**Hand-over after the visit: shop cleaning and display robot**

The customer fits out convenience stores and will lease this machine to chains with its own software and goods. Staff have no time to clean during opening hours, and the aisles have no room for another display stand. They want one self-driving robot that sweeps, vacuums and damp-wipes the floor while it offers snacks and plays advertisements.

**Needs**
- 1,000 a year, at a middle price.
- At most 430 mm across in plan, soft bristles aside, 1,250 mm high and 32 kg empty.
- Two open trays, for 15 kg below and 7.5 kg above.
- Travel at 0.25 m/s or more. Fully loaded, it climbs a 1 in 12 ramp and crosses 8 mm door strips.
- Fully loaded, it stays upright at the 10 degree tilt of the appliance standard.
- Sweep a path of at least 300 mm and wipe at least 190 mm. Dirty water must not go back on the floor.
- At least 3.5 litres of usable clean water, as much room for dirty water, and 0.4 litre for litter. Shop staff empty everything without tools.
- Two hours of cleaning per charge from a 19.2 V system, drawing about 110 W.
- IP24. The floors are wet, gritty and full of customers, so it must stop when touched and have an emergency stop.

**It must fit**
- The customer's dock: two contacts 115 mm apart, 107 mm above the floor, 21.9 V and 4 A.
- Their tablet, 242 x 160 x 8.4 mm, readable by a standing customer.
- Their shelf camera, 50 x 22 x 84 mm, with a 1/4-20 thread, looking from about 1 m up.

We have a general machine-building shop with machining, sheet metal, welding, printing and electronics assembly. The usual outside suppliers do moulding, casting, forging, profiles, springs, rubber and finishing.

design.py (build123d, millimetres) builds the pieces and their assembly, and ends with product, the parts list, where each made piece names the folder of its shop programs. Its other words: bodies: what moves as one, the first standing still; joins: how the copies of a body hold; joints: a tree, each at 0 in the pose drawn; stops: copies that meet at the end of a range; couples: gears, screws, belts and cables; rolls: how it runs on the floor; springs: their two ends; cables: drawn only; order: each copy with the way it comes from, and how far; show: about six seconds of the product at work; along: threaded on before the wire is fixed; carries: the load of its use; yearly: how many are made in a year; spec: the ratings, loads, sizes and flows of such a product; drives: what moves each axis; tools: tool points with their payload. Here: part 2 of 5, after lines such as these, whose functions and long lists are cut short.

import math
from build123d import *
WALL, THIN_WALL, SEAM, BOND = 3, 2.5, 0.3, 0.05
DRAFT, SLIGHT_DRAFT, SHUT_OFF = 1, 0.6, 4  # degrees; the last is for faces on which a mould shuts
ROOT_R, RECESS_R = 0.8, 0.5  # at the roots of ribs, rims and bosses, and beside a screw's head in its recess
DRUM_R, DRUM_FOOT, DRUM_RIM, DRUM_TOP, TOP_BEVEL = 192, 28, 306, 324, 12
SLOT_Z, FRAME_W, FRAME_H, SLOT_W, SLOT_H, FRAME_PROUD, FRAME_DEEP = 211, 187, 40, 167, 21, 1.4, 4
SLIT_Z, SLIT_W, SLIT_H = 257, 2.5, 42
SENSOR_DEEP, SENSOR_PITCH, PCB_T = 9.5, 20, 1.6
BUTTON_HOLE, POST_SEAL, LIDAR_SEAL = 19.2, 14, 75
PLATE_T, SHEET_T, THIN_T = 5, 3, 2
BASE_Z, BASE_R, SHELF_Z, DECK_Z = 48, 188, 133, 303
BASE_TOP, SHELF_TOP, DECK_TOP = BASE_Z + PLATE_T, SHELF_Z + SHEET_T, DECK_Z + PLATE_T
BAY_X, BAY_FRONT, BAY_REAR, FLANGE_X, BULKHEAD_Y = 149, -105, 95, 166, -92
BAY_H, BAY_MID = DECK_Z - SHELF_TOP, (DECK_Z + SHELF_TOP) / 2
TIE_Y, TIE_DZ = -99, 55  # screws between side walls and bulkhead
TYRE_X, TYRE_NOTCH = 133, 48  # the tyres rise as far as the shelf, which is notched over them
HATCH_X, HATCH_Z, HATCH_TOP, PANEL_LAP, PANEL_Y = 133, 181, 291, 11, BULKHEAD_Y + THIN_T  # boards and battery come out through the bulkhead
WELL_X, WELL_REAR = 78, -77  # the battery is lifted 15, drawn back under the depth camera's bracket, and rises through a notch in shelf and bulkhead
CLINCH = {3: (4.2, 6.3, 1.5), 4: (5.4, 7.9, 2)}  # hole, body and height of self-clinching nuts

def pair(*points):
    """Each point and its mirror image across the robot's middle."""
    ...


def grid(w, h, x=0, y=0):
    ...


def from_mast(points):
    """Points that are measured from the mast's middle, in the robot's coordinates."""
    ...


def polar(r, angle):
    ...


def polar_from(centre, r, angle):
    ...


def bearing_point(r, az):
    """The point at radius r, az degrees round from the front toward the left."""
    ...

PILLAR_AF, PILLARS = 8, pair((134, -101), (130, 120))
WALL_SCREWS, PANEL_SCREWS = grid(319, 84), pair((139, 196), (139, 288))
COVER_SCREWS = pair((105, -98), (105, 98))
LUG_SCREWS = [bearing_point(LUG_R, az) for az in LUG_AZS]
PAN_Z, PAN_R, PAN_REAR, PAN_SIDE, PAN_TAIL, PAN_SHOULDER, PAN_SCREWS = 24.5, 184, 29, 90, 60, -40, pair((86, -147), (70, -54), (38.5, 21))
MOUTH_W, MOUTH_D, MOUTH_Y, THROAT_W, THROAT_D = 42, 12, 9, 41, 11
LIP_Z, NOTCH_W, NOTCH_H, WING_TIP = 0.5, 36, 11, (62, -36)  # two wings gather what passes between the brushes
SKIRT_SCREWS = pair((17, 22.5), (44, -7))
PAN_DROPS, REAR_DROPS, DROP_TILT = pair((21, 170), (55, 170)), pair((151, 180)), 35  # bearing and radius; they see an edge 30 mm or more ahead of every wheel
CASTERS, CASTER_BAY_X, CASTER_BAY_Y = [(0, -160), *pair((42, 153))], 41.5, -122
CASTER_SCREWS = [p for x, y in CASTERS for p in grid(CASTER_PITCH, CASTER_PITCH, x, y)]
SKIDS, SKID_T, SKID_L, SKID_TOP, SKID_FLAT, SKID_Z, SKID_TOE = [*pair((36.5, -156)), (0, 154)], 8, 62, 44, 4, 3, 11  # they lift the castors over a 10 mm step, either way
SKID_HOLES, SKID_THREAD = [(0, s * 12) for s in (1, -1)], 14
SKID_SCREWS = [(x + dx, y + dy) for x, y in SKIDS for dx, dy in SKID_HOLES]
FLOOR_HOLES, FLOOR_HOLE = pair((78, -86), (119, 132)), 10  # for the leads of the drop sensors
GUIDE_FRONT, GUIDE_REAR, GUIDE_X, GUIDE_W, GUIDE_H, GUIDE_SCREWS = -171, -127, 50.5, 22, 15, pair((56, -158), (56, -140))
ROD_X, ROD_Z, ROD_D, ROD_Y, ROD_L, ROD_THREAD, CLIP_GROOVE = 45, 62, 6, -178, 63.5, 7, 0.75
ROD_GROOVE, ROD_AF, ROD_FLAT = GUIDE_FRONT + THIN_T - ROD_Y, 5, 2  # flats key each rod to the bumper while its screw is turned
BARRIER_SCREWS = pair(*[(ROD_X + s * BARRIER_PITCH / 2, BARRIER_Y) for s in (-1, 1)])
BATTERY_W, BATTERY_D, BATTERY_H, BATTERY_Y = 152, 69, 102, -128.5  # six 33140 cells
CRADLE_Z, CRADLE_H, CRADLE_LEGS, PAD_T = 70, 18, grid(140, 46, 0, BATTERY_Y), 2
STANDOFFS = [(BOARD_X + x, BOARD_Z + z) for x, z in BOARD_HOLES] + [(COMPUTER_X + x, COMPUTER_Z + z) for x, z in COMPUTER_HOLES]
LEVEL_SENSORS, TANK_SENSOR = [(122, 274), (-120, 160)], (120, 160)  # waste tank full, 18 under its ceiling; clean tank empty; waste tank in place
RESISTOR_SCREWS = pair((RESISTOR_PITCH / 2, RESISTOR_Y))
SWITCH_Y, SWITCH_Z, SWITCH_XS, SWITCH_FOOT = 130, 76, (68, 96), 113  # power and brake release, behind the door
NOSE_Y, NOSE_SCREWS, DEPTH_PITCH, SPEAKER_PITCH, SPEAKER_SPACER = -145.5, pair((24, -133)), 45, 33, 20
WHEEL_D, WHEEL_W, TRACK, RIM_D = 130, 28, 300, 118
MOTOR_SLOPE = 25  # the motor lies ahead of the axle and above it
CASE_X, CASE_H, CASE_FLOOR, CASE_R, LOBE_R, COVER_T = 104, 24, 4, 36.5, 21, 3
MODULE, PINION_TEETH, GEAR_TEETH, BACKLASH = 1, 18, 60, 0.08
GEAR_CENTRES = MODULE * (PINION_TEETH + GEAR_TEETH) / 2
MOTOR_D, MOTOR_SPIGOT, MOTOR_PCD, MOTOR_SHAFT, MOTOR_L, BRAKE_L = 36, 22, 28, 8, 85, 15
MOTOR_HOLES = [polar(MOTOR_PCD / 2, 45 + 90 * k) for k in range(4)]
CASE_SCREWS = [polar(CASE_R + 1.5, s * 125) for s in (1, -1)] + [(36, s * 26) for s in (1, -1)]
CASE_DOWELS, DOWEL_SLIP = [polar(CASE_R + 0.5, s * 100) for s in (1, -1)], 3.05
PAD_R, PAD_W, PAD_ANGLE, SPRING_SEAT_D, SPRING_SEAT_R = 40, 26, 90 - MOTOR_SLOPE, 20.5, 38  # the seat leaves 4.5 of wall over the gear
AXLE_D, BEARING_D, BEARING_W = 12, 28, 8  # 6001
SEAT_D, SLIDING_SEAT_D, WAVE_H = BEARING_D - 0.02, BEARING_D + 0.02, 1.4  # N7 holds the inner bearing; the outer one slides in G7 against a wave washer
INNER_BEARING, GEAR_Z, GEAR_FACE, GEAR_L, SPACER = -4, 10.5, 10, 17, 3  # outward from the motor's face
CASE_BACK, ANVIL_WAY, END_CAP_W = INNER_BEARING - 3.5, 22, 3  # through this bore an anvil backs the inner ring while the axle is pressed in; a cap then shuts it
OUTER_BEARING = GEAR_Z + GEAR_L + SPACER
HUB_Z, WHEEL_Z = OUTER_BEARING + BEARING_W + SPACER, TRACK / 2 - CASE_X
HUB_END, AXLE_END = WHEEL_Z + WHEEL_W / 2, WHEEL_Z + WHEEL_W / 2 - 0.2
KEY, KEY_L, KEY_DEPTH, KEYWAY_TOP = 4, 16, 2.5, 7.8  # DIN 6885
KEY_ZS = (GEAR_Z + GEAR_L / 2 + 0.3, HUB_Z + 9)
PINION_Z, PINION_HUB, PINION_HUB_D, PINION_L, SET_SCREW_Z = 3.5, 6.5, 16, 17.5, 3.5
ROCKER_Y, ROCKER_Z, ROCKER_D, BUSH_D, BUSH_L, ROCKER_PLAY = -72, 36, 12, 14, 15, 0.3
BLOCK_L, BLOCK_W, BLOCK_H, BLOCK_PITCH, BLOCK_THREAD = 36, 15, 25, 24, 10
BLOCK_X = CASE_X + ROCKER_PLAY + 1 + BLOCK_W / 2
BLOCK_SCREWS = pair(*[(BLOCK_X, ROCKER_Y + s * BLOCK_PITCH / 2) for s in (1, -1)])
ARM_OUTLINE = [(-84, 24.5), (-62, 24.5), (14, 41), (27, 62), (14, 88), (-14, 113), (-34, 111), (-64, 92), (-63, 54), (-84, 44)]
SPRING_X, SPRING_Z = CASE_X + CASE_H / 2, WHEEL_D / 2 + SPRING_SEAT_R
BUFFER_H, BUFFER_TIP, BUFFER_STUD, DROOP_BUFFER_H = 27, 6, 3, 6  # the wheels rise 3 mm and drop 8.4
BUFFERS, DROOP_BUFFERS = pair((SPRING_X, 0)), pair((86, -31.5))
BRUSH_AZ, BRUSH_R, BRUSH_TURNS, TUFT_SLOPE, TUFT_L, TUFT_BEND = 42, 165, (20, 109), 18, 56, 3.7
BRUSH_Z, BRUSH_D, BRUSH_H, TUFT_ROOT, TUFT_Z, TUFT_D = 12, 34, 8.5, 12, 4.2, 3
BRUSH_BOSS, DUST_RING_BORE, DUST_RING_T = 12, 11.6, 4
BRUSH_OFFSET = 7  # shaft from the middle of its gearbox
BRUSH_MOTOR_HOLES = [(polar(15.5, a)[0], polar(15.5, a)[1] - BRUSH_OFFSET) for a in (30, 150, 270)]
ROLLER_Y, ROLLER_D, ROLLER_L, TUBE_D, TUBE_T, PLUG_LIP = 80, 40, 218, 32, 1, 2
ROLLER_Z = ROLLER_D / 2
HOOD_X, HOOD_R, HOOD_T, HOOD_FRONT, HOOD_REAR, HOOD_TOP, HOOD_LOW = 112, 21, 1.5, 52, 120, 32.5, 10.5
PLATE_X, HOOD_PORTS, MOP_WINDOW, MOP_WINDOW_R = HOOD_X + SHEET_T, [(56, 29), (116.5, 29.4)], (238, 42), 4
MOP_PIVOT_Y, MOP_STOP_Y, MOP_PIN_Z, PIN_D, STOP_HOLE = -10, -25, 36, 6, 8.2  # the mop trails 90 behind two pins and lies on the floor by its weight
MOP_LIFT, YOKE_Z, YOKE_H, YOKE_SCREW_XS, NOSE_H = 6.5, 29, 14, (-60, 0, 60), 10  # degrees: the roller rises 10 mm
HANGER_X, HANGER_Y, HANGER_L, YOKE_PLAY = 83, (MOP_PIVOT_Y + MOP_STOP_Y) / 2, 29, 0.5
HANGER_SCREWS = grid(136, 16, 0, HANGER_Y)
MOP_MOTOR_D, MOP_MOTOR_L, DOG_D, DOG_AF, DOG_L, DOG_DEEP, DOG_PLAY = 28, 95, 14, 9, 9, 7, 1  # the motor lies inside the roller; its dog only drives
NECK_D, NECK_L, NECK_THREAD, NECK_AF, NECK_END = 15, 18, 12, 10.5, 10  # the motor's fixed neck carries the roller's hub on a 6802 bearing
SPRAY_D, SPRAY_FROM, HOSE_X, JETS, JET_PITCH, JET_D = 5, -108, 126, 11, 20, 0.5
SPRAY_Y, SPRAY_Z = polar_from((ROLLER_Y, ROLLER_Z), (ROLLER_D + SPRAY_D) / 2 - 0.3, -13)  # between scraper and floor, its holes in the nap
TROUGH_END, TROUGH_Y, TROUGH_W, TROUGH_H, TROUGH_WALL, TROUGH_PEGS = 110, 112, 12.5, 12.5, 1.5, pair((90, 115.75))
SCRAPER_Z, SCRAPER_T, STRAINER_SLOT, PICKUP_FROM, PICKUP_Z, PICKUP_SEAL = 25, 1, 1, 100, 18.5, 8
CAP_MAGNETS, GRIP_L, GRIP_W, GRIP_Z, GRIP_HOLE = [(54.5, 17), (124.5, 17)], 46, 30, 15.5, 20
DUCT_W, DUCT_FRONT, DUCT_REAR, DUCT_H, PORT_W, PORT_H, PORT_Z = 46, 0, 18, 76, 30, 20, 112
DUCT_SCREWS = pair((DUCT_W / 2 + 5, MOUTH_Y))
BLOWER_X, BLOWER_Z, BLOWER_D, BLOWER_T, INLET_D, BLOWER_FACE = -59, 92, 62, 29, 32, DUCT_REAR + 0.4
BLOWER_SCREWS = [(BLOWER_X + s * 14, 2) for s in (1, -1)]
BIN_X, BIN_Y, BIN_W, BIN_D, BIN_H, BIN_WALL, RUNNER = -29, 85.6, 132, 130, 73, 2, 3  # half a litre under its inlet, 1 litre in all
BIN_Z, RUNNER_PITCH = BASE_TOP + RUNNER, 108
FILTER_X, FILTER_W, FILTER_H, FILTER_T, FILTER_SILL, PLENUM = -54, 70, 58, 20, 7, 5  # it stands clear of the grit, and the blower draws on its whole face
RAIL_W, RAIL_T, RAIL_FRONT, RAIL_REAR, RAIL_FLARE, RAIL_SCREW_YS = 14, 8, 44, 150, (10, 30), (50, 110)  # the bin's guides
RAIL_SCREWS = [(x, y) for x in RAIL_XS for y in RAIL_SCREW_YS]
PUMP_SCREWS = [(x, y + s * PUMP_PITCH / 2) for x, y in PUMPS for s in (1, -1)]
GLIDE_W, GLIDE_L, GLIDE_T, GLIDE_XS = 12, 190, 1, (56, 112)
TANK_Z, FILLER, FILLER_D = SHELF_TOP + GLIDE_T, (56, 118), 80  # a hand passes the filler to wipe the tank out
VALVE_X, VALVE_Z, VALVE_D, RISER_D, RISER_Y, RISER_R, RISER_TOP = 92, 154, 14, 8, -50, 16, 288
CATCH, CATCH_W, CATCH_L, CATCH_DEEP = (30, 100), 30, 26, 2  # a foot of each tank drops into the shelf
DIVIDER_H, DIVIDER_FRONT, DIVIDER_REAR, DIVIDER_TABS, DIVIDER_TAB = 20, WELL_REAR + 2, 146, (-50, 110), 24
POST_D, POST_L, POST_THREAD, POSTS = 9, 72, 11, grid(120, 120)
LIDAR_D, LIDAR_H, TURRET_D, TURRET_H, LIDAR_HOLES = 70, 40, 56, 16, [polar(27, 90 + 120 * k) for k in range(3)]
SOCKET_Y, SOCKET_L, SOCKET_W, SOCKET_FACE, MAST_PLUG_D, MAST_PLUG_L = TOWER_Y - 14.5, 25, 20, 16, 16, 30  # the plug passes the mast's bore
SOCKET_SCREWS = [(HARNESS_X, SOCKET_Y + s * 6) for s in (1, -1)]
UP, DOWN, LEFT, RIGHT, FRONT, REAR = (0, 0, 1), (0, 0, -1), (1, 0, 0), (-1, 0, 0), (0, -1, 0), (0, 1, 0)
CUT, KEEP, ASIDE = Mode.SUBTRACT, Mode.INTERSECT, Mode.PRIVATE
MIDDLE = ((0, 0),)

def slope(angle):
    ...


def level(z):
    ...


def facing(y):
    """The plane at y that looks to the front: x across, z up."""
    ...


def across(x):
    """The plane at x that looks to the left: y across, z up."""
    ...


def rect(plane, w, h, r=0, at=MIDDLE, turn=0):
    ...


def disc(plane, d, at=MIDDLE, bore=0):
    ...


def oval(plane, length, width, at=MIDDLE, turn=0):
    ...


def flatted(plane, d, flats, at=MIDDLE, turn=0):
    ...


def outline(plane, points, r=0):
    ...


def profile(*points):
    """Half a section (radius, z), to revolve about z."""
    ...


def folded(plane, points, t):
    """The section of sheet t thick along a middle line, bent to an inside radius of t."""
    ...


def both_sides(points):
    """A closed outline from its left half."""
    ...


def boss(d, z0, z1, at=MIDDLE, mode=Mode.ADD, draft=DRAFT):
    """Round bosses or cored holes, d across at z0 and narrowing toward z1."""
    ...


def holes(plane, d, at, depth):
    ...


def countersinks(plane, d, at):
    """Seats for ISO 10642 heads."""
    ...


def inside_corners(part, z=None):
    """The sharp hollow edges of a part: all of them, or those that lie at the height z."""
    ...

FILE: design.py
# ---------------------------------------------------------------- frame
BRUSH_PLACES = [Location((*bearing_point(BRUSH_R, s * BRUSH_AZ), PAN_Z + THIN_WALL), (0, 0, s * BRUSH_AZ)) * Rot(180, 0, 0) for s in (1, -1)]  # motor faces
BRUSH_AXES = [bearing_point(BRUSH_R, s * BRUSH_AZ) for s in (1, -1)]
BRUSH_SCREWS = [tuple((at * Pos(x, y)).position)[:2] for at in BRUSH_PLACES for x, y in BRUSH_MOTOR_HOLES]
WHEEL_BAY = [(200, -77), (TYRE_X, -77), (TYRE_X, -53), (CASE_X + 1, -53), (CASE_X + 1, -79), (95.5, -79), (95.5, 40), (TYRE_X, 40), (TYRE_X, 72)]
HOSE_BAY = [(139, 72), (139, 113), (200, 113)]
SENSOR_HOLES = pair((SENSOR_PITCH / 2, 0))


def drop_places(places, z):
    """Each sensor looks down, with its y outward."""
    return [Plane((*bearing_point(r, az), z), (*polar(1, az), 0), DOWN).location for az, r in places]


def sensor_screws(places):
    return [tuple((place * Pos(x, y)).position)[:2] for place in drop_places(places, 0) for x, y in SENSOR_HOLES]


SWITCH_SCREWS = [(x, SWITCH_FOOT) for x in SWITCH_XS]
BASE_THREADS = {4: CASTER_SCREWS + GUIDE_SCREWS + PAN_SCREWS + CRADLE_LEGS + DUCT_SCREWS + PUMP_SCREWS + HANGER_SCREWS + RAIL_SCREWS + SWITCH_SCREWS + RESISTOR_SCREWS,
                3: BARRIER_SCREWS, 2.5: sensor_screws(REAR_DROPS)}


def make_base_plate():
    with BuildPart() as plate:
        with BuildSketch(level(BASE_Z)) as sketch:
            Circle(BASE_R)
            add(outline(level(0), WHEEL_BAY + HOSE_BAY, 2.5), mode=CUT)
            add(outline(level(0), [(-x, y) for x, y in [*WHEEL_BAY, (200, WHEEL_BAY[-1][1])]], 2.5), mode=CUT)
            fillet([v for v in sketch.vertices() if BASE_R - 0.1 < math.hypot(v.X, v.Y) and abs(v.Y) > 1], 3)
        extrude(amount=PLATE_T)
        top = level(BASE_TOP)
        holes(top, 40, [bearing_point(BRUSH_R - BRUSH_OFFSET, s * BRUSH_AZ) for s in (1, -1)], -PLATE_T)
        holes(top, FLOOR_HOLE, FLOOR_HOLES, -PLATE_T)
        extrude(rect(top, THROAT_W, THROAT_D, 4.5, [(0, MOUTH_Y)]), amount=-PLATE_T, mode=CUT)
        extrude(rect(top, *MOP_WINDOW, MOP_WINDOW_R, [(0, ROLLER_Y)]), amount=-PLATE_T, mode=CUT)  # the mop's hood and end plates rise into it
        holes(top, 5.5, PILLARS + BLOCK_SCREWS, -PLATE_T)
        holes(top, 4.5, BLOWER_SCREWS + SKID_SCREWS, -PLATE_T)
        countersinks(top, 4, SKID_SCREWS)
        for thread, at in BASE_THREADS.items():
            holes(top, thread, at, -PLATE_T)
    return plate.part


def make_shelf():
    notch = [(FLANGE_X, -TYRE_NOTCH / 2), (TYRE_X, -TYRE_NOTCH / 2), (TYRE_X, TYRE_NOTCH / 2), (FLANGE_X, TYRE_NOTCH / 2)]
    half = [(WELL_X, WELL_REAR), (WELL_X, BULKHEAD_Y), (103, BULKHEAD_Y), (103, -111), (141, -111), (FLANGE_X, -70), *notch, (FLANGE_X, 70), (138, 124), (126, 133), (100, 150)]
    with BuildPart() as shelf:
        extrude(outline(level(SHELF_Z), both_sides(half), 3), amount=SHEET_T)
        extrude(rect(level(SHELF_Z), CATCH_W + 6, CATCH_L + 3, 6, pair(CATCH)), amount=SHEET_T, mode=CUT)
        extrude(rect(level(SHELF_Z), SHEET_T + 0.2, DIVIDER_TAB + 0.2, at=[(0, y) for y in DIVIDER_TABS]), amount=SHEET_T, mode=CUT)
        holes(level(SHELF_Z), 5.5, PILLARS, SHEET_T)
        countersinks(level(SHELF_TOP), 5, PILLARS)
        holes(level(SHELF_Z), 4.5, WALL_SCREWS, SHEET_T)
        holes(level(SHELF_Z), 4, BUFFERS, SHEET_T)
    return shelf.part


def make_tank_divider():
    """It guides a tank whose neighbour is out; its tabs are welded under the shelf."""
    top = SHELF_TOP + DIVIDER_H
    with BuildPart() as divider:
        extrude(outline(level(0), [(DIVIDER_FRONT, SHELF_TOP), (DIVIDER_REAR, SHELF_TOP), (DIVIDER_REAR - DIVIDER_H, top), (DIVIDER_FRONT, top)], 1.5), amount=SHEET_T)
        extrude(rect(level(0), DIVIDER_TAB, SHEET_T, at=[(y, SHELF_Z + SHEET_T / 2) for y in DIVIDER_TABS]), amount=SHEET_T)
    return divider.part


DECK_LEAD, DECK_SLOT, COVER_SLOT = (62, -114), (48, 22), (SOCKET_L + 4, SOCKET_W + 4)


def make_deck():
    half = [(52, NOSE_Y), (112, -112), (150, -88), (FLANGE_X, -69), (FLANGE_X, 69), (150, 88), (125, 112)]
    with BuildPart() as deck:
        extrude(outline(level(DECK_Z), both_sides(half), 5), amount=PLATE_T)
        extrude(rect(level(DECK_Z), 46, 110, 10, pair((111, 0))), amount=PLATE_T, mode=CUT)
        extrude(oval(level(DECK_Z), *DECK_SLOT, [DECK_LEAD]), amount=PLATE_T, mode=CUT)
        for d, at in ((5.5, from_mast(POSTS)), (4.5, WALL_SCREWS), (3.4, from_mast(LIDAR_HOLES) + SOCKET_SCREWS), (4, LUG_SCREWS + COVER_SCREWS + NOSE_SCREWS)):
            holes(level(DECK_Z), d, at, PLATE_T)
        underside = Plane((0, 0, DECK_Z), RIGHT, DOWN)
        countersinks(underside, 5, from_mast(POSTS))
        countersinks(underside, 3, [(-x, y) for x, y in from_mast(LIDAR_HOLES) + SOCKET_SCREWS])
    return deck.part


def make_bay_wall():
    """Left and right are the same piece, turned over."""
    t, h, x = THIN_T, (BAY_H - THIN_T) / 2, BAY_X + THIN_T / 2
    with BuildPart() as wall:
        extrude(folded(facing(0), [(FLANGE_X, -h), (x, -h), (x, h), (FLANGE_X, h)], t), amount=55, both=True)
        extrude(rect(across(BAY_X), BAY_REAR - BAY_FRONT, BAY_H - 14, 3, [((BAY_REAR + BAY_FRONT) / 2, 0)]), amount=t)
        extrude(rect(across(BAY_X), 110, 100, 12), amount=t, mode=CUT)  # it saves weight
        extrude(rect(across(BAY_X), TYRE_NOTCH, 20, 2, [(0, s * BAY_H / 2) for s in (1, -1)]), amount=FLANGE_X - BAY_X, mode=CUT)
        holes(across(BAY_X), 4.5, [(TIE_Y, s * TIE_DZ) for s in (1, -1)], t)
        holes(level(-BAY_H / 2), CLINCH[4][0], [p for p in WALL_SCREWS if p[0] > 0], BAY_H)
    return wall.part


def make_bulkhead():
    t, x, y = THIN_T, BAY_X - THIN_T / 2, BULKHEAD_Y + THIN_T / 2
    hatch = [(WELL_X, SHELF_Z - 10), (WELL_X, HATCH_Z), (HATCH_X, HATCH_Z), (HATCH_X, HATCH_TOP)]
    with BuildPart() as wall:
        extrude(folded(level(SHELF_TOP), [(x, BAY_FRONT), (x, y), (-x, y), (-x, BAY_FRONT)], t), amount=BAY_H)
        extrude(outline(facing(BULKHEAD_Y), both_sides(hatch), 3), amount=-t, mode=CUT)
        holes(across(-BAY_X), CLINCH[4][0], [(TIE_Y, BAY_MID + s * TIE_DZ) for s in (1, -1)], 2 * BAY_X)
        for d, at in ((CLINCH[3][0], PANEL_SCREWS), (16.2, pair((VALVE_X, VALVE_Z))), (14.2, [LEVEL_SENSORS[1], TANK_SENSOR])):
            holes(facing(BULKHEAD_Y), d, at, -t)
    return wall.part


def make_board_panel():
    """Its tongue shuts the battery's way out, and passes over glides and divider."""
    side, tongue, low, foot = HATCH_X + PANEL_LAP + 1, WELL_X + 2, HATCH_Z - PANEL_LAP, TANK_Z + 1
    half = [(SHEET_T, SHELF_TOP + DIVIDER_H + 1.5), (SHEET_T, foot), (tongue, foot), (tongue, low), (side, low), (side, DECK_Z - 1)]
    with BuildPart() as panel:
        extrude(outline(facing(PANEL_Y), both_sides(half), 2), amount=-THIN_T)
        for d, at in ((4.2, STANDOFFS), (3.4, PANEL_SCREWS), (14.2, LEVEL_SENSORS[:1])):
            holes(facing(PANEL_Y), d, at, -THIN_T)
        countersinks(Plane((0, PANEL_Y + THIN_T, 0), RIGHT, REAR), 3, PANEL_SCREWS)
    return panel.part


BRACKET_FACE = NOSE_Y - 2 * SHEET_T - 1


def make_sensor_bracket():
    t, y, z = SHEET_T, BRACKET_FACE + SHEET_T / 2, DECK_TOP + SHEET_T / 2
    with BuildPart() as bracket:
        extrude(folded(across(0), [(NOSE_Y + 22, z), (y, z), (y, SLOT_Z - 14)], t), amount=34, both=True)
        holes(level(DECK_TOP), 4.5, NOSE_SCREWS, t)
        face = facing(y + t / 2)
        holes(face, 3.4, pair((DEPTH_PITCH / 2, SLOT_Z)), t)
        countersinks(Plane((0, y + t / 2, 0), RIGHT, REAR), 3, pair((DEPTH_PITCH / 2, SLOT_Z)))
        holes(face, 14, [(0, SLOT_Z), (0, SLIT_Z)], t)
        holes(face, 3, grid(SPEAKER_PITCH, SPEAKER_PITCH, 0, SLIT_Z), t)
    return bracket.part


def make_switch_bracket():
    t, x = THIN_T, sum(SWITCH_XS) / 2
    with BuildPart() as bracket:
        extrude(folded(across(x), [(SWITCH_FOOT - 7, BASE_TOP + t / 2), (SWITCH_Y - t / 2, BASE_TOP + t / 2), (SWITCH_Y - t / 2, SWITCH_Z + 16)], t), amount=28, both=True)
        holes(facing(SWITCH_Y), BUTTON_HOLE, [(x, SWITCH_Z) for x in SWITCH_XS], t)
        holes(level(BASE_TOP), 4.5, SWITCH_SCREWS, t)
    return bracket.part


def make_bumper_guide():
    """Left and right are the same piece, turned round."""
    t, z = THIN_T, BASE_TOP + THIN_T / 2
    front, rear = GUIDE_FRONT + t / 2, GUIDE_REAR - t / 2
    with BuildPart() as guide:
        extrude(folded(across(GUIDE_X), [(front, BASE_TOP + GUIDE_H), (front, z), (rear, z), (rear, BASE_TOP + GUIDE_H)], t), amount=GUIDE_W / 2, both=True)
        holes(facing(GUIDE_REAR), ROD_D + 0.2, [(ROD_X, ROD_Z)], GUIDE_REAR - GUIDE_FRONT)
        holes(level(BASE_TOP), 4.5, GUIDE_SCREWS[::2], t)
    return guide.part


def make_bumper_rod():
    with BuildPart() as rod:
        extrude(disc(level(0), ROD_D), amount=ROD_L)
        chamfer(rod.edges().filter_by(GeomType.CIRCLE), 0.4)
        extrude(disc(level(ROD_GROOVE), ROD_D + 1, bore=5), amount=CLIP_GROOVE, mode=CUT)  # DIN 6799 clip 5
        extrude(rect(level(0), 2, ROD_D, at=pair((ROD_AF / 2 + 1, 0))), amount=ROD_FLAT + 0.3, mode=CUT)
        holes(level(0), 3, MIDDLE, ROD_THREAD)
    return rod.part


def cradle_body(inset):
    with BuildPart() as body:
        extrude(rect(level(CRADLE_Z + inset), BATTERY_W + 6 - 2 * inset, BATTERY_D + 6 - 2 * inset, 6 - inset, [(0, BATTERY_Y)]), amount=CRADLE_H - inset, taper=-SLIGHT_DRAFT)
    return body.part


def make_battery_cradle():
    with BuildPart() as cradle:
        add(cradle_body(0))
        add(cradle_body(THIN_WALL), mode=CUT)
        boss(14, CRADLE_Z, BASE_TOP, CRADLE_LEGS)
        fillet(inside_corners(cradle.part), THIN_WALL / 2)
        boss(9.6, CRADLE_Z + THIN_WALL, BASE_TOP + WALL, CRADLE_LEGS, CUT)
        fillet(inside_corners(cradle.part), RECESS_R)
        holes(level(BASE_TOP), 4.5, CRADLE_LEGS, WALL)
    return cradle.part


def make_battery_pad():
    with BuildPart() as pad:
        extrude(rect(level(0), BATTERY_W - 2, BATTERY_D - 2, 5), amount=PAD_T)
    return pad.part


def make_tank_glide():
    with BuildPart() as strip:
        extrude(rect(level(0), GLIDE_W, GLIDE_L, 3), amount=GLIDE_T)
    return strip.part


def make_caster_skid():
    """x runs along the robot; a ramp leads down to its sole from either end."""
    toe, top = SKID_L / 2, SKID_TOP / 2
    with BuildPart() as skid:
        extrude(outline(level(0), both_sides([(SKID_FLAT / 2, SKID_Z), (toe, SKID_TOE), (toe, SKID_TOE + 5), (top, DRUM_FOOT - 1), (top, BASE_Z)]), 1.5), amount=SKID_T)
        holes(facing(BASE_Z), 4, [(y, SKID_T / 2) for x, y in SKID_HOLES], SKID_THREAD)
    return skid.part


def make_bin_guide():
    """Left and right are the same piece, turned over."""
    w, (wider, longer) = RAIL_W / 2, RAIL_FLARE
    with BuildPart() as guide:
        extrude(outline(level(0), [(w, RAIL_FRONT), (w, RAIL_REAR), (wider - w, RAIL_REAR), (-w, RAIL_REAR - longer), (-w, RAIL_FRONT)], 1.5), amount=RAIL_T)
        holes(level(0), 4.5, [(0, y) for y in RAIL_SCREW_YS], RAIL_T)
    return guide.part


# ---------------------------------------------------------------- rocker
TO_MOTOR = polar(1, 180 - MOTOR_SLOPE)
AXLE, PINION_AXIS = (0, WHEEL_D / 2), polar_from((0, WHEEL_D / 2), GEAR_CENTRES, 180 - MOTOR_SLOPE)
ARM_SCREWS = [(x * TO_MOTOR[0] - y * TO_MOTOR[1], AXLE[1] + x * TO_MOTOR[1] + y * TO_MOTOR[0]) for x, y in CASE_SCREWS[2:]]
ROCKER_L, SHAFT_HOLE = 2 * (BLOCK_X + BLOCK_W / 2), ROCKER_D + 0.1
MOTOR_REACH = math.dist(PINION_AXIS, (ROCKER_Y, ROCKER_Z))
BUMP = math.degrees((SHELF_Z - BUFFER_H - SPRING_Z) / (BUFFER_TIP / 2 - ROCKER_Y + 1))  # the gear cases meet the buffers inside the springs
DROOP = math.degrees(math.asin((PINION_AXIS[1] - ROCKER_Z) / MOTOR_REACH) - math.asin((BASE_TOP + DROOP_BUFFER_H + MOTOR_D / 2 - ROCKER_Z) / MOTOR_REACH))  # the motors meet the droop buffers


def make_rocker_shaft():
    with BuildPart() as shaft:
        extrude(disc(level(0), ROCKER_D), amount=ROCKER_L / 2, both=True)
        chamfer(shaft.edges().filter_by(GeomType.CIRCLE), 0.8)
    return shaft.part


def make_rocker_arm():
    """It is welded on its inner face; the gear case's boss is its pilot."""
    waist = polar_from(AXLE, GEAR_CENTRES / 2, 180 - MOTOR_SLOPE)
    with BuildPart() as arm:
        extrude(outline(level(0), ARM_OUTLINE, 9), amount=PLATE_T)
        extrude(rect(level(0), GEAR_CENTRES, 16, at=[waist], turn=-MOTOR_SLOPE), amount=PLATE_T, mode=CUT)
        for d, at in ((SHAFT_HOLE, [(ROCKER_Y, ROCKER_Z)]), (SEAT_D + 7.3, [AXLE]), (37, [PINION_AXIS]), (4, ARM_SCREWS)):
            holes(level(0), d, at, PLATE_T)
    return arm.part


def make_pivot_block():
    with BuildPart() as block:
        extrude(rect(level(0), BLOCK_W, BLOCK_L), amount=-BLOCK_H)
        holes(across(-BLOCK_W / 2), BUSH_D, [(0, ROCKER_Z - BASE_Z)], BLOCK_W)
        holes(level(0), 5, [(0, s * BLOCK_PITCH / 2) for s in (1, -1)], -BLOCK_THREAD)
    return block.part


# ---------------------------------------------------------------- wheel module: x toward the motor, z outward
def case_outline(plane, inset=0):
    big, small = CASE_R - inset, LOBE_R - inset
    lean = math.degrees(math.acos((big - small) / GEAR_CENTRES))
    (x0, y0), (x1, y1) = polar(big, lean), polar(small, lean)
    with BuildSketch(plane) as sketch:
        Circle(big)
        with Locations((GEAR_CENTRES, 0)):
            Circle(small)
        Polygon((x0, -y0), (GEAR_CENTRES + x1, -y1), (GEAR_CENTRES + x1, y1), (x0, y0), align=None)
    return sketch.sketch


def case_lugs(z0, z1):
    boss(9.5, z0, z1, CASE_SCREWS)
    boss(7.5, z0, z1, CASE_DOWELS)


def make_gear_case(stock=0):
    """With stock, it is the casting before it is machined."""
    top = CASE_H + stock
    with BuildPart() as case:
        extrude(case_outline(level(top)), amount=-top, taper=DRAFT)
        case_lugs(top, 0)
        for s in (1, -1):  # a pad for the spring on each side: the same casting serves left and right
            extrude(rect(level(top), 12, PAD_W, 1, [polar(PAD_R - 6, s * PAD_ANGLE)], s * PAD_ANGLE), amount=-top, taper=DRAFT)
        boss(SEAT_D + 7, 0, CASE_BACK, draft=2)
        pocket = extrude(case_outline(level(top), WALL - stock * slope(2)), amount=CASE_FLOOR - top, taper=2, mode=ASIDE)
        add(pocket.fillet(1, pocket.edges().group_by(Axis.Z)[0]), mode=CUT)
        for d, x, z0, z1 in ((SEAT_D, 0, CASE_FLOOR, INNER_BEARING), (ANVIL_WAY, 0, INNER_BEARING, CASE_BACK), (MOTOR_SPIGOT + 0.05, GEAR_CENTRES, CASE_FLOOR, 0)):
            boss(d - 0.5, z0, z1, [(x, 0)], CUT, 3) if stock else holes(level(z0), d, [(x, 0)], z1 - z0)
        if not stock:
            holes(level(0), 3.4, [(GEAR_CENTRES + x, y) for x, y in MOTOR_HOLES], CASE_FLOOR)
            holes(level(top), 4, CASE_SCREWS[:2], -10)
            holes(level(top), 4.5, CASE_SCREWS[2:], -top)  # these two screws go on into the rocker's arm
            holes(level(top), 3, CASE_DOWELS, -7.6)
            for s in (1, -1):
                holes(spring_seat(s), SPRING_SEAT_D, MIDDLE, PAD_R - SPRING_SEAT_R + 1)
    return case.part


def spring_seat(side):
    return Plane((*polar(SPRING_SEAT_R, side * PAD_ANGLE), CASE_H / 2), UP, (*polar(1, side * PAD_ANGLE), 0))


def make_gear_cover(stock=0):
    face, seat_end = CASE_H - stock, OUTER_BEARING + BEARING_W + WAVE_H
    with BuildPart() as cover:
        extrude(case_outline(level(face)), amount=COVER_T + stock, taper=2)
        case_lugs(face, CASE_H + COVER_T)
        boss(SEAT_D + 8.5, CASE_H + COVER_T, seat_end + 2, draft=2)
        boss(21.5, seat_end, seat_end + 2, mode=CUT, draft=3)
        if stock:
            boss(SEAT_D - 0.3, face, seat_end, mode=CUT, draft=2.5)
        else:
            holes(level(face), SLIDING_SEAT_D, MIDDLE, seat_end - face)
            holes(level(face), 4.5, CASE_SCREWS, COVER_T)
            holes(level(face), DOWEL_SLIP, CASE_DOWELS, COVER_T)
    return cover.part

def gear_outline(plane, teeth):
    """Involute teeth, 20 degrees, the first on x."""
    pitch, pressure = MODULE * teeth / 2, math.radians(20)
    base, root, tip = pitch * math.cos(pressure), pitch - 1.25 * MODULE, pitch + MODULE
    involute = lambda a: math.tan(a) - a
    half = lambda r: math.degrees((math.pi * MODULE / 2 - BACKLASH) / (2 * pitch) + involute(pressure) - involute(math.acos(min(base / r, 1))))
    start = max(base, root)
    with BuildSketch(plane) as sketch:
        with BuildLine():
            for k in range(teeth):
                a = 360 * k / teeth
                for s in (1, -1):
                    ThreePointArc(*[polar(r, a + s * half(r)) for r in (start, (start + tip) / 2, tip)])
                    if start > root:
                        Line(polar(root, a + s * half(root)), polar(start, a + s * half(start)))
                CenterArc((0, 0), tip, a - half(tip), 2 * half(tip))
                CenterArc((0, 0), root, a + half(root), 360 / teeth - 2 * half(root))
        make_face()
    return sketch.sketch


GEAR_HUB_D = 24


def make_wheel_gear():
    with BuildPart() as gear:
        extrude(gear_outline(level(0), GEAR_TEETH), amount=GEAR_FACE)
        extrude(disc(level(GEAR_FACE), GEAR_HUB_D), amount=GEAR_L - GEAR_FACE)
        revolve(profile((0, 0), (AXLE_D / 2 + 0.5, 0), (AXLE_D / 2, 0.5), (AXLE_D / 2, GEAR_L), (0, GEAR_L)), Axis.Z, mode=CUT)
        extrude(rect(level(0), KEYWAY_TOP, KEY, at=[(KEYWAY_TOP / 2, 0)]), amount=GEAR_L, mode=CUT)
    return gear.part


def make_pinion():
    with BuildPart() as pinion:
        extrude(disc(level(0), PINION_HUB_D), amount=PINION_HUB)
        extrude(gear_outline(level(PINION_HUB), PINION_TEETH), amount=PINION_L - PINION_HUB)
        holes(level(0), MOTOR_SHAFT, MIDDLE, PINION_L)
        holes(across(0), 4, [(0, SET_SCREW_Z)], PINION_HUB_D / 2)
    return pinion.part


AXLE_COLLAR_D, AXLE_THREAD, HUB_BORE = 16, 12, 12.05


def make_wheel_axle():
    r, collar = AXLE_D / 2, AXLE_COLLAR_D / 2
    with BuildPart() as axle:
        revolve(profile((0, INNER_BEARING), (r - 0.6, INNER_BEARING), (r, INNER_BEARING + 0.6), (r, INNER_BEARING + BEARING_W), (collar, INNER_BEARING + BEARING_W),
                        (collar, GEAR_Z), (r, GEAR_Z), (r, AXLE_END - 0.6), (r - 0.6, AXLE_END), (0, AXLE_END)), Axis.Z)
        extrude(oval(across(r - KEY_DEPTH), KEY_L, KEY, [(0, z) for z in KEY_ZS], 90), amount=KEY, mode=CUT)
        holes(level(AXLE_END), 5, MIDDLE, -AXLE_THREAD)
    return axle.part


def rim_line(r, half):
    """A face of the rim, crowned for draft."""
    return [(r - half * slope(DRAFT), -half), (r, 0), (r - half * slope(DRAFT), half)]


def make_wheel_hub(reamed=True):
    half, inside, start = WHEEL_W / 2, RIM_D / 2 - 3.5, HUB_Z - WHEEL_Z
    with BuildPart() as hub:
        revolve(profile((0, start), (10.2, start), (10.4, -1.5), (inside - 0.3, -1.5), (inside, -half), *rim_line(RIM_D / 2, half),
                        (inside, half), (inside - 0.3, 1.5), (10.5, 1.5), (10.1, half), (0, half)), Axis.Z)
        fillet(inside_corners(hub.part), WALL / 2)
        for k in range(8):
            spoke = dict(at=[polar((inside + 10) / 2, 45 * k + 22.5)], turn=45 * k + 22.5)
            extrude(rect(level(0), inside - 7, 2.4, **spoke), amount=half - 3, taper=DRAFT)
        fillet(inside_corners(hub.part), ROOT_R)
        boss(AXLE_D - 0.5, half, start, mode=CUT)
        extrude(rect(level(half), KEYWAY_TOP - 0.1, KEY - 0.1, at=[(KEYWAY_TOP / 2, 0)]), amount=start - half, taper=SLIGHT_DRAFT, mode=CUT)  # the keyway is cored, and broached to size
        if reamed:
            holes(level(start), HUB_BORE, MIDDLE, WHEEL_W)
            extrude(rect(level(start), KEYWAY_TOP, KEY, at=[(KEYWAY_TOP / 2, 0)]), amount=WHEEL_W, mode=CUT)
    return hub.part


def make_tyre():
    half, r = WHEEL_W / 2, WHEEL_D / 2
    with BuildPart() as tyre:
        revolve(profile(*rim_line(RIM_D / 2, half), (r - 2, half), (r - 0.2, half - 3), (r, 0), (r - 0.2, 3 - half), (r - 2, -half)), Axis.Z)
        for s in (1, -1):  # tread grooves, staggered
            for k in range(16):
                a = 22.5 * k + 5.5 * s
                extrude(rect(level(s * half), 3.6, 4, at=[polar(r, a)], turn=a), amount=s * (2 - half), taper=DRAFT, mode=CUT)
    return tyre.part


# ---------------------------------------------------------------- sweeping and suction
def pan_body(inset):
    """Its tail passes between the mop's hangers."""
    height = BASE_Z - PAN_Z - inset
    with BuildPart() as body:
        boss(2 * (PAN_R - inset), BASE_Z, PAN_Z + inset, draft=3)
        half = [(PAN_TAIL - inset, PAN_REAR - inset), (PAN_TAIL - inset, PAN_SHOULDER - inset), (PAN_SIDE - inset, PAN_SHOULDER - inset), (PAN_SIDE - inset, -93 - inset),
                (124 + inset, -93 - inset), (124 + inset, -78 - inset), (200, -78 - inset), (200, -200)]
        extrude(outline(level(BASE_Z), both_sides(half), 4), amount=-height, taper=DRAFT, mode=KEEP)
        extrude(rect(level(BASE_Z), 2 * (CASTER_BAY_X + inset), 200 + 2 * inset, 3 + inset, [(0, CASTER_BAY_Y - 100)]), amount=-height, taper=-DRAFT, mode=CUT)
    return body.part


def funnel(grow):
    with BuildPart() as body:
        loft([rect(level(PAN_Z), MOUTH_W + 2 * grow, MOUTH_D + 2 * grow, 5 + grow, [(0, MOUTH_Y)]), rect(level(BASE_Z), THROAT_W + 2 * grow, THROAT_D + 2 * grow, 4.5 + grow, [(0, MOUTH_Y)])])
    return body.part


def shaft_notch():
    """The way of the rocker's shaft through the pan's sides."""
    notch = [(ROCKER_Y + s * w, z) for s, w, z in ((1, 9, BASE_Z + 1), (1, 7.5, ROCKER_Z - 7.5), (-1, 7.5, ROCKER_Z - 7.5), (-1, 9, BASE_Z + 1))]
    with BuildPart() as way:
        extrude(outline(across(0), notch, 0.5), amount=PAN_SIDE + 5, both=True)
    return way.part


def make_chassis_pan():
    floor = PAN_Z + THIN_WALL
    with BuildPart() as room:
        add(pan_body(THIN_WALL))
        rim = room.edges().group_by(Axis.Z)[-1]
        fillet([edge for edge in room.edges() if edge not in rim], THIN_WALL)
    with BuildPart() as pan:
        add(pan_body(0))
        add(room.part, mode=CUT)
        add(funnel(THIN_WALL))
        boss(14.5, floor, BASE_Z, PAN_SCREWS)
        boss(5.6, floor, floor + 6, SKIRT_SCREWS)
        boss(4.8, floor, floor + 5, sensor_screws(PAN_DROPS))
        fillet(inside_corners(pan.part), ROOT_R)
        add(funnel(0), mode=CUT)
        boss(9.8, PAN_Z, BASE_Z - WALL, PAN_SCREWS, CUT)
        fillet(inside_corners(pan.part, BASE_Z - WALL), RECESS_R)
        holes(level(BASE_Z), 4.5, PAN_SCREWS, -WALL)
        holes(level(PAN_Z), 2.3, SKIRT_SCREWS, 8.5)
        holes(level(floor + 5), 1.7, sensor_screws(PAN_DROPS), -5.8)
        for place in drop_places(PAN_DROPS, floor):
            extrude(rect(Plane(place), 12, 15, 1.5, [(0, 2.5)]), amount=THIN_WALL, both=True, mode=CUT)  # open toward the way that the lens leans
        add(shaft_notch(), mode=CUT)
        holes(level(PAN_Z), BRUSH_BOSS + 0.4, BRUSH_AXES, THIN_WALL)
        holes(level(PAN_Z), 3.4, BRUSH_SCREWS, THIN_WALL)
    return pan.part


def lip_notch():
    with BuildPart() as notch:
        extrude(rect(level(0), NOTCH_W, 10, at=[(0, MOUTH_Y - MOUTH_D / 2)]), amount=NOTCH_H, taper=SHUT_OFF)
    return notch.part


def make_nozzle_skirt():
    """Soft lips round the mouth, and two wings at 45 degrees along which litter slides to the notch in its front."""
    under, (x, y), front = PAN_Z - THIN_T, WING_TIP, MOUTH_Y - MOUTH_D / 2
    root = (MOUTH_W / 2 + 0.6, y + x - MOUTH_W / 2 - 0.6)
    with BuildPart() as skirt:
        extrude(outline(level(PAN_Z), both_sides([(26, PAN_REAR - 1), (x + 7, y + 3), (x, y - 5), (MOUTH_W / 2 - 3, front - 7)]), 3), amount=-THIN_T)
        extrude(rect(level(under), MOUTH_W + 5, MOUTH_D + 5, 7.5, [(0, MOUTH_Y)]), amount=LIP_Z - under, taper=DRAFT)
        for s in (1, -1):
            wing = oval(level(under), math.dist(root, WING_TIP) + THIN_T, THIN_T, [(s * (root[0] + x) / 2, (root[1] + y) / 2)], -45 * s)
            extrude(wing, amount=LIP_Z - under, taper=DRAFT)
        extrude(rect(level(PAN_Z), MOUTH_W + 0.4, MOUTH_D + 0.4, 5.2, [(0, MOUTH_Y)]), amount=LIP_Z - PAN_Z, taper=DRAFT, mode=CUT)
        add(lip_notch(), mode=CUT)
        holes(level(PAN_Z), 3.2, SKIRT_SCREWS, -THIN_T)
    return skirt.part


def tuft_place(k):
    """Root of the tuft in the hub's coordinates; z runs along the bristles."""
    return Plane((*polar(TUFT_ROOT, 120 * k), TUFT_Z), (*polar(1, 120 * k + 90), 0), (*polar(1, 120 * k), -slope(TUFT_SLOPE)))


BRUSH_FLOOR = 2


def make_brush_hub(drilled=True):
    r = BRUSH_D / 2
    with BuildPart() as hub:
        revolve(profile((0, 0), (r, 0), (r - 0.3, BRUSH_H - 1.5), (r - 1.5, BRUSH_H), (r - 4.1, BRUSH_H), (r - 4.3, BRUSH_FLOOR), (5.7, BRUSH_FLOOR), (5.5, BRUSH_H), (0, BRUSH_H)), Axis.Z)
        fillet(inside_corners(hub.part), BRUSH_FLOOR / 2)
        with BuildSketch(level(BRUSH_FLOOR)):  # for the 6 mm D shaft
            Circle(3.03)
            with Locations((0, -3.53)):
                Rectangle(8, 2, mode=CUT)
        extrude(amount=BRUSH_H, mode=CUT)
        holes(level(0), 3.2, MIDDLE, BRUSH_FLOOR)
        for k in range(3 * drilled):
            holes(tuft_place(k), TUFT_D, MIDDLE, 8)
    return hub.part


def make_dust_ring():
    with BuildPart() as ring:
        extrude(disc(level(0), 20, bore=DUST_RING_BORE), amount=DUST_RING_T)
    return ring.part


def duct_body(inset):
    with BuildPart() as body:
        extrude(rect(level(BASE_TOP), DUCT_W - 2 * inset, DUCT_REAR - DUCT_FRONT - 2 * inset, 5 - inset, [(0, (DUCT_REAR + DUCT_FRONT) / 2)]), amount=DUCT_H - inset, taper=SLIGHT_DRAFT)
    return body.part


def make_suction_duct():
    with BuildPart() as duct:
        add(duct_body(0))
        extrude(rect(level(BASE_TOP), DUCT_W + 20, 14, 4, [(0, MOUTH_Y)]), amount=WALL)
        extrude(rect(facing(DUCT_REAR), PORT_W + 8, PORT_H + 10, 8, [(0, PORT_Z)]), amount=2, taper=-DRAFT)  # the gasket's seat
        add(duct_body(THIN_WALL), mode=CUT)
        fillet(inside_corners(duct.part, BASE_TOP + DUCT_H - THIN_WALL), THIN_WALL / 2)
        fillet(inside_corners(duct.part, BASE_TOP + WALL), ROOT_R)
        extrude(rect(facing(DUCT_REAR), PORT_W, PORT_H, 4, [(0, PORT_Z)]), amount=6, mode=CUT)
        holes(level(BASE_TOP), 4.5, DUCT_SCREWS, WALL)
    return duct.part


GASKET_T = 4  # soft polyurethane foam; the bin squeezes both gaskets by a third, with 8 N


def make_duct_gasket():
    with BuildPart() as gasket:
        extrude(rect(level(0), PORT_W + 8, PORT_H + 10, 8), amount=GASKET_T)
        extrude(rect(level(0), PORT_W, PORT_H, 4), amount=GASKET_T, mode=CUT)
    return gasket.part


def make_blower_gasket():
    with BuildPart() as gasket:
        extrude(disc(level(0), INLET_D + 14, bore=INLET_D), amount=GASKET_T)
    return gasket.part


def make_blower_pad():
    with BuildPart() as pad:
        extrude(rect(level(0), 44, 24, 3), amount=PAD_T)
        holes(level(0), 4.5, [(x - BLOWER_X, 0) for x, y in BLOWER_SCREWS], PAD_T)
    return pad.part


BIN_TOP, BIN_FRONT, BIN_REAR = BIN_Z + BIN_H, BIN_Y - BIN_D / 2, BIN_Y + BIN_D / 2


def bin_body(inset):
    with BuildPart() as body:
        extrude(rect(level(BIN_TOP), BIN_W - 2 * inset, BIN_D - 2 * inset, 6 - inset, [(BIN_X, BIN_Y)]), amount=inset - BIN_H, taper=SLIGHT_DRAFT)
        fillet(body.edges().group_by(Axis.Z)[0], 1.5 * BIN_WALL - inset)
    return body.part


FILTER_SQUEEZE = 1.3  # the guides press the cassette's foam seal on to the wall
FILTER_Y = BIN_FRONT + BIN_WALL - FILTER_SQUEEZE
FILTER_PLACE = Pos(FILTER_X, FILTER_Y + FILTER_T / 2, BIN_Z + BIN_WALL + FILTER_SILL)


def make_dust_bin():
    floor = BIN_Z + BIN_WALL
    with BuildPart() as box:
        add(bin_body(0))
        extrude(rect(level(BIN_TOP), 44, 40, 8, [(BIN_X + 10, BIN_REAR + 8)]), amount=-BIN_WALL, taper=DRAFT)  # handle
        extrude(rect(level(BIN_TOP), 28, 2, 0.8, [(BIN_X + 10, BIN_REAR + 26)]), amount=-10, taper=DRAFT)
        add(bin_body(BIN_WALL), mode=CUT)
        chamfer(box.faces().sort_by(Axis.Z)[-1].inner_wires()[0].edges(), ROOT_R)  # it leads the lid in, and clears the root of its rim
        extrude(rect(level(BIN_Z), 2, BIN_D - 16, 0.8, [(BIN_X + s * RUNNER_PITCH / 2, BIN_Y) for s in (1, -1)]), amount=-RUNNER)
        x, wall, front, back = FILTER_X + FILTER_W / 2 + 0.5, BIN_X - BIN_W / 2 + BIN_WALL / 2, BIN_FRONT + BIN_WALL - 0.7, FILTER_Y + FILTER_T
        guide = [(x, front), (x + 2.2, front), (x + 2.2, back + 2.2), (x - 4, back + 2.2), (x - 4, back), (x, back)]
        extrude(outline(level(floor), guide, ROOT_R), amount=50, taper=SLIGHT_DRAFT)  # the filter is pushed down between this guide and a rib of the wall, on to two sills
        extrude(rect(level(floor), 9, 2.2, at=[(wall + 4.5, back + 1.1)]), amount=50, taper=SLIGHT_DRAFT)
        fillet(inside_corners(box.part), ROOT_R)
        for s in (1, -1):
            extrude(rect(level(floor), 1.2, FILTER_T, at=[(FILTER_X + s * FILTER_W / 3, front + FILTER_T / 2)]), amount=FILTER_SILL, taper=SLIGHT_DRAFT)
        extrude(rect(facing(BIN_FRONT), PORT_W - 2, PORT_H - 2, 3, [(0, PORT_Z)]), amount=-3.2, mode=CUT)
        holes(facing(BIN_FRONT), INLET_D, [(BLOWER_X, BLOWER_Z)], -3.2)
    return box.part


def make_bin_lid():
    """A taper plug; suction draws it tight, and the shelf above keeps it on."""
    with BuildPart() as lid:
        extrude(rect(level(BIN_TOP), BIN_W, BIN_D, 6, [(BIN_X, BIN_Y)]), amount=BIN_WALL)
        extrude(rect(level(BIN_TOP), 30, 20, 5, [(BIN_X - 36, BIN_REAR)]), amount=BIN_WALL)  # tab for a thumb
        extrude(rect(level(BIN_TOP), BIN_W - 2 * BIN_WALL + 0.08, BIN_D - 2 * BIN_WALL + 0.08, 4.04, [(BIN_X, BIN_Y)]), amount=-5, taper=SLIGHT_DRAFT)
        extrude(rect(level(BIN_TOP), BIN_W - 2 * BIN_WALL - 3.2, BIN_D - 2 * BIN_WALL - 3.2, 2.4, [(BIN_X, BIN_Y)]), amount=-5, taper=-SLIGHT_DRAFT, mode=CUT)
        fillet(inside_corners(lid.part, BIN_TOP), ROOT_R)
    return lid.part


# ---------------------------------------------------------------- mopping
ROLLER_AXIS, TROUGH_REAR, TROUGH_LOW = (ROLLER_Y, ROLLER_Z), TROUGH_Y + TROUGH_W / 2, SCRAPER_Z - TROUGH_H
PORT_DEPTH, MOP_PINS = 7, [(MOP_PIVOT_Y, MOP_PIN_Z), (MOP_STOP_Y, MOP_PIN_Z)]
YOKE_X, YOKE_SCREWS = HANGER_X + YOKE_PLAY + SHEET_T, [(x, YOKE_Z) for x in YOKE_SCREW_XS]
PIN_PLAY, PIN_HEAD, PIN_GROOVE = 0.06, 9, YOKE_X - HANGER_X + SHEET_T + 0.2
PIN_L = PIN_GROOVE + 2.8
MOP_DROP = math.degrees((STOP_HOLE - PIN_D + PIN_PLAY) / (MOP_PIVOT_Y - MOP_STOP_Y)) - MOP_LIFT  # 3.3 mm at the roller
YOKE_STOP = polar_from(MOP_PINS[0], MOP_PIVOT_Y - MOP_STOP_Y, 180 - (MOP_LIFT - MOP_DROP) / 2)  # the hole in which the second pin ends lift and drop
TUBE_HOLE = SPRAY_D + 0.1


def hood_section():
    """An arch over the roller with a nose for the yoke; behind it a seat for the spray bar, and a channel in which the trough slides."""
    lip, floor, rear, ledge = TROUGH_Y - TROUGH_W / 2 - 0.1, TROUGH_LOW - 0.2, TROUGH_REAR + 0.2, SCRAPER_Z + SCRAPER_T + 0.3
    inside = [(40, 0), (SPRAY_Y - 1, 0), (SPRAY_Y - 1, SPRAY_Z + 1.5), (lip, SPRAY_Z + 1.5), (lip, floor), (rear, floor), (rear, ledge), (rear - 5.2, ledge),
              (rear - 5.2, HOOD_TOP - HOOD_T), (ROLLER_Y, HOOD_TOP - HOOD_T), (ROLLER_Y, ROLLER_Z - 2), (40, ROLLER_Z - 2)]
    with BuildSketch() as section:
        add(disc(Plane.XY, 2 * (HOOD_R + HOOD_T), [ROLLER_AXIS]))
        add(rect(Plane.XY, ROLLER_Y - HOOD_FRONT, NOSE_H, at=[((ROLLER_Y + HOOD_FRONT) / 2, YOKE_Z)]))
        add(outline(Plane.XY, [(ROLLER_Y, HOOD_LOW), (HOOD_REAR, HOOD_LOW), (HOOD_REAR, HOOD_TOP), (ROLLER_Y, HOOD_TOP)]))
        add(rect(Plane.XY, 100, 2 * HOOD_LOW, at=[(ROLLER_Y, 0)]), mode=CUT)
        add(disc(Plane.XY, 2 * HOOD_R, [ROLLER_AXIS]), mode=CUT)
        add(disc(Plane.XY, TUBE_HOLE, [(SPRAY_Y, SPRAY_Z)]), mode=CUT)
        add(outline(Plane.XY, inside), mode=CUT)
        fillet(section.vertices(), 0.4)
    return section.sketch


def make_roller_hood():
    with BuildPart() as hood:
        extrude(across(0) * hood_section(), amount=HOOD_X, both=True)
        for s in (1, -1):
            holes(across(s * HOOD_X), 3, HOOD_PORTS, -s * PORT_DEPTH)
        holes(facing(HOOD_FRONT), 4, YOKE_SCREWS, HOOD_FRONT - ROLLER_Y)
    return hood.part


END_OUTLINE = [(48, HOOD_LOW), (48, 34), (62, 39), (70, 45), (90, 45), (100, 34.5), (HOOD_REAR, HOOD_TOP), (131, 24), (131, HOOD_LOW)]  # lifted, its tail stays under the base plate


def end_plate():
    extrude(outline(level(0), END_OUTLINE, 2), amount=SHEET_T)
    holes(level(0), 3.4, HOOD_PORTS, SHEET_T)


def make_idle_plate():
    """Roller and trough are drawn out through it; its steel is magnetic."""
    with BuildPart() as plate:
        end_plate()
        holes(level(0), 2 * HOOD_R, [ROLLER_AXIS], SHEET_T)
        extrude(rect(level(0), 2 * (TROUGH_REAR + 0.4 - 100), 2 * (SCRAPER_Z + SCRAPER_T + 0.4), 0.5, [(100, 0)]), amount=SHEET_T, mode=CUT)
    return plate.part


def make_drive_plate():
    with BuildPart() as plate:
        end_plate()
        extrude(flatted(level(0), NECK_THREAD + 0.2, NECK_AF + 0.2, [ROLLER_AXIS]), amount=SHEET_T, mode=CUT)  # the flats take the motor's torque
        holes(level(0), TUBE_HOLE, [(SPRAY_Y, SPRAY_Z), (TROUGH_Y, PICKUP_Z)], SHEET_T)
    return plate.part


def make_mop_yoke():
    """It draws the hood by its nose; its legs pass inside the wheel modules."""
    t, x, y = SHEET_T, YOKE_X - SHEET_T / 2, HOOD_FRONT - SHEET_T / 2
    root, tip, h = HOOD_FRONT - 5 * t, MOP_STOP_Y - 8, YOKE_H / 2
    with BuildPart() as yoke:
        extrude(folded(level(YOKE_Z - h), [(x, root), (x, y), (-x, y), (-x, root)], t), amount=YOKE_H)
        with BuildSketch(across(YOKE_X)) as leg:
            Polygon((root, YOKE_Z - h), (root, YOKE_Z + h), (MOP_PIVOT_Y, MOP_PIN_Z + h + 1), (tip, MOP_PIN_Z + h + 1), (tip, MOP_PIN_Z - h), (MOP_PIVOT_Y, MOP_PIN_Z - h), align=None)
            fillet(leg.vertices().group_by(Axis.X)[0], 4)
        extrude(amount=-t)
        mirror(about=Plane.YZ)
        holes(across(-YOKE_X), PIN_D, MOP_PINS[:1], 2 * YOKE_X)
        holes(across(-YOKE_X), STOP_HOLE, [YOKE_STOP], 2 * YOKE_X)
        holes(facing(HOOD_FRONT), 4.5, YOKE_SCREWS, t)
    return yoke.part


def make_mop_hanger():
    """Left and right are the same piece, turned round."""
    t, x, z = SHEET_T, HANGER_X - SHEET_T / 2, BASE_Z - SHEET_T / 2
    with BuildPart() as hanger:
        extrude(folded(facing(HANGER_Y), [(HANGER_SCREWS[0][0] - 6, z), (x, z), (x, MOP_PIN_Z - 7)], t), amount=HANGER_L / 2, both=True)
        holes(across(HANGER_X), PIN_D, MOP_PINS, -t)
        holes(level(BASE_Z), 4.5, HANGER_SCREWS[::2], -t)
    return hanger.part


def make_arm_pin():
    r, head = (PIN_D - PIN_PLAY) / 2, PIN_HEAD / 2
    with BuildPart() as pin:
        revolve(profile((0, -2), (head - 0.5, -2), (head, -1.5), (head, 0), (r, 0), (r, PIN_L - 0.6), (r - 0.6, PIN_L), (0, PIN_L)), Axis.Z)
        extrude(disc(level(PIN_GROOVE), PIN_D + 1, bore=5), amount=CLIP_GROOVE, mode=CUT)  # DIN 6799 clip 5
    return pin.part


IDLE_BOSS, DOWEL_SEAT, DOWEL_END = 13, 7.93, -7  # tight on the 8 mm dowel
IDLE_NOSE = PLATE_X - ROLLER_L / 2  # the boss ends on the bearing's inner ring
GRIP_Y, GRIP_HOLE_Z = ROLLER_Y + 4, 14 - GRIP_L - WALL


def trough_section(plane, inset, top=SCRAPER_Z, r=0):
    low = TROUGH_LOW + inset
    return outline(plane, [(TROUGH_Y + x, z) for x, z in both_sides([(TROUGH_W / 2 - inset - (SCRAPER_Z - z) * slope(DRAFT), z) for z in (low, top)])], r)


def make_idle_cap(machined=True):
    """The front of the mop's drawer: it carries the roller's axle, closes the trough, and clings to the idle plate by two magnets."""
    rim, nose, tail = HOOD_R - 0.3, CAP_MAGNETS[0][0] - 6.5, CAP_MAGNETS[1][0] + 6.5
    with BuildPart() as cap:
        extrude(disc(level(0), 2 * rim, [ROLLER_AXIS]), amount=-WALL)
        extrude(disc(level(0), 2 * rim, [ROLLER_AXIS], 2 * rim - 4), amount=SHEET_T)  # it centres in the plate
        extrude(rect(level(-WALL), 100, 2 * HOOD_LOW, at=[(ROLLER_Y, 0)]), amount=2 * WALL, mode=CUT)
        extrude(outline(level(0), [(nose, HOOD_LOW), (tail, HOOD_LOW), (tail, SCRAPER_Z), (nose + 5.5, SCRAPER_Z), (nose, SCRAPER_Z - 5.5)], 2), amount=-WALL)  # its nose clears the tyre
        extrude(trough_section(level(0), TROUGH_WALL + BOND, r=ROOT_R), amount=7, taper=SLIGHT_DRAFT)
        extrude(trough_section(level(0), TROUGH_WALL + 1.7, SCRAPER_Z + 1), amount=7, taper=-SLIGHT_DRAFT, mode=CUT)
        extrude(disc(level(-WALL), 11, CAP_MAGNETS), amount=-1.5)
        holes(level(0), 8.1, CAP_MAGNETS, -3)
        extrude(rect(level(-WALL), GRIP_W, 3.6, 1, [(GRIP_Y, GRIP_Z)]), amount=-GRIP_L, taper=SLIGHT_DRAFT)
        boss(IDLE_BOSS, 0, IDLE_NOSE, [ROLLER_AXIS], draft=5)
        boss(IDLE_BOSS - 1, -WALL, DOWEL_END - WALL, [ROLLER_AXIS])
        boss(7.6, IDLE_NOSE, DOWEL_END, [ROLLER_AXIS], CUT)
        holes(level(DOWEL_END), 4, [ROLLER_AXIS], -WALL)  # the dowel stops on this shoulder, and is driven out through it
        if machined:
            holes(level(IDLE_NOSE), DOWEL_SEAT, [ROLLER_AXIS], DOWEL_END - IDLE_NOSE)
            with Locations((*ROLLER_AXIS, DOWEL_END)):  # the drill's point
                add(revolve(profile((0, 0), (3.9, 0), (3.9, -0.6), (0, -2)), Axis.Z, mode=ASIDE), mode=CUT)
            holes(facing(GRIP_Z + 2), GRIP_HOLE, [(GRIP_Y, GRIP_HOLE_Z)], 4)  # for a finger
    return cap.part


TUBE_L, TUBE_LEAD, PLUG_D, PLUG_L = ROLLER_L - 2 * PLUG_LIP, (0.5, 1.5), TUBE_D - 2 * TUBE_T - 0.1, 12
DRIVE_PLUG_X = HOOD_X - NECK_L - MOP_MOTOR_L - DOG_L + DOG_DEEP - 0.5
ROLLER_HUB_X, ROLLER_HUB_L, ROLLER_HUB_D, ROLLER_HUB_FLANGE = ROLLER_L / 2 + 0.5, 14, TUBE_D - 2 * TUBE_T - 0.2, TUBE_D + 2
NECK_BEARING_D, NECK_BEARING_W, NECK_RACE, NECK_SEAT_L = 24, 5, 17.9, 12.5  # 6802; the shaft seal has the same sizes
NECK_SEAT = NECK_BEARING_D - 0.01  # M7
CORD, CORD_Z, CORD_GROOVE, CORD_ROOT = 1.5, -7, 2, 27.6  # O-ring 27.5 x 1.5, squeezed by a fifth


def make_roller_tube():
    """A lead-in at each end lets it pass over the hub's O-ring."""
    r, bore, end, (wider, deep) = TUBE_D / 2, TUBE_D / 2 - TUBE_T, TUBE_L / 2, TUBE_LEAD
    with BuildPart() as tube:
        revolve(profile((r, -end), (r, end), (bore + wider, end), (bore, end - deep), (bore, deep - end), (bore + wider, -end)), Axis.Z)
    return tube.part


def make_drive_plug():
    """It is bonded halfway down the tube, where the motor's dog meets it."""
    with BuildPart() as plug:
        boss(PLUG_D, 0, -PLUG_L, draft=SLIGHT_DRAFT)
        boss(PLUG_D - 4.4, -PLUG_L, -PLUG_LIP, mode=CUT)
        extrude(flatted(level(-PLUG_LIP), DOG_D + DOG_PLAY + 4.8, DOG_AF + DOG_PLAY + 4.8), amount=-DOG_DEEP, taper=DRAFT)
        extrude(flatted(level(0), DOG_D + DOG_PLAY, DOG_AF + DOG_PLAY), amount=-DOG_DEEP, taper=SLIGHT_DRAFT, mode=CUT)
    return plug.part


def make_roller_hub():
    """It stays on the motor's neck, with its bearing and seal; the roller's tube slides over its O-ring."""
    r, seat, flange = ROLLER_HUB_D / 2, NECK_SEAT / 2, ROLLER_HUB_FLANGE / 2
    with BuildPart() as hub:
        revolve(profile((seat + 0.3, 0), (flange, 0), (flange, -PLUG_LIP), (r, -PLUG_LIP), (r, 3 - ROLLER_HUB_L), (r - 1, -ROLLER_HUB_L), (seat - 1.5, -ROLLER_HUB_L),
                        (seat - 1.5, -NECK_SEAT_L), (seat, -NECK_SEAT_L), (seat, -0.8)), Axis.Z)
        extrude(disc(level(CORD_Z), TUBE_D, bore=CORD_ROOT), amount=CORD_GROOVE / 2, both=True, mode=CUT)
    return hub.part


IDLE_SEAT, IDLE_SEAT_L = 21.92, 7  # tight on the 608 bearing
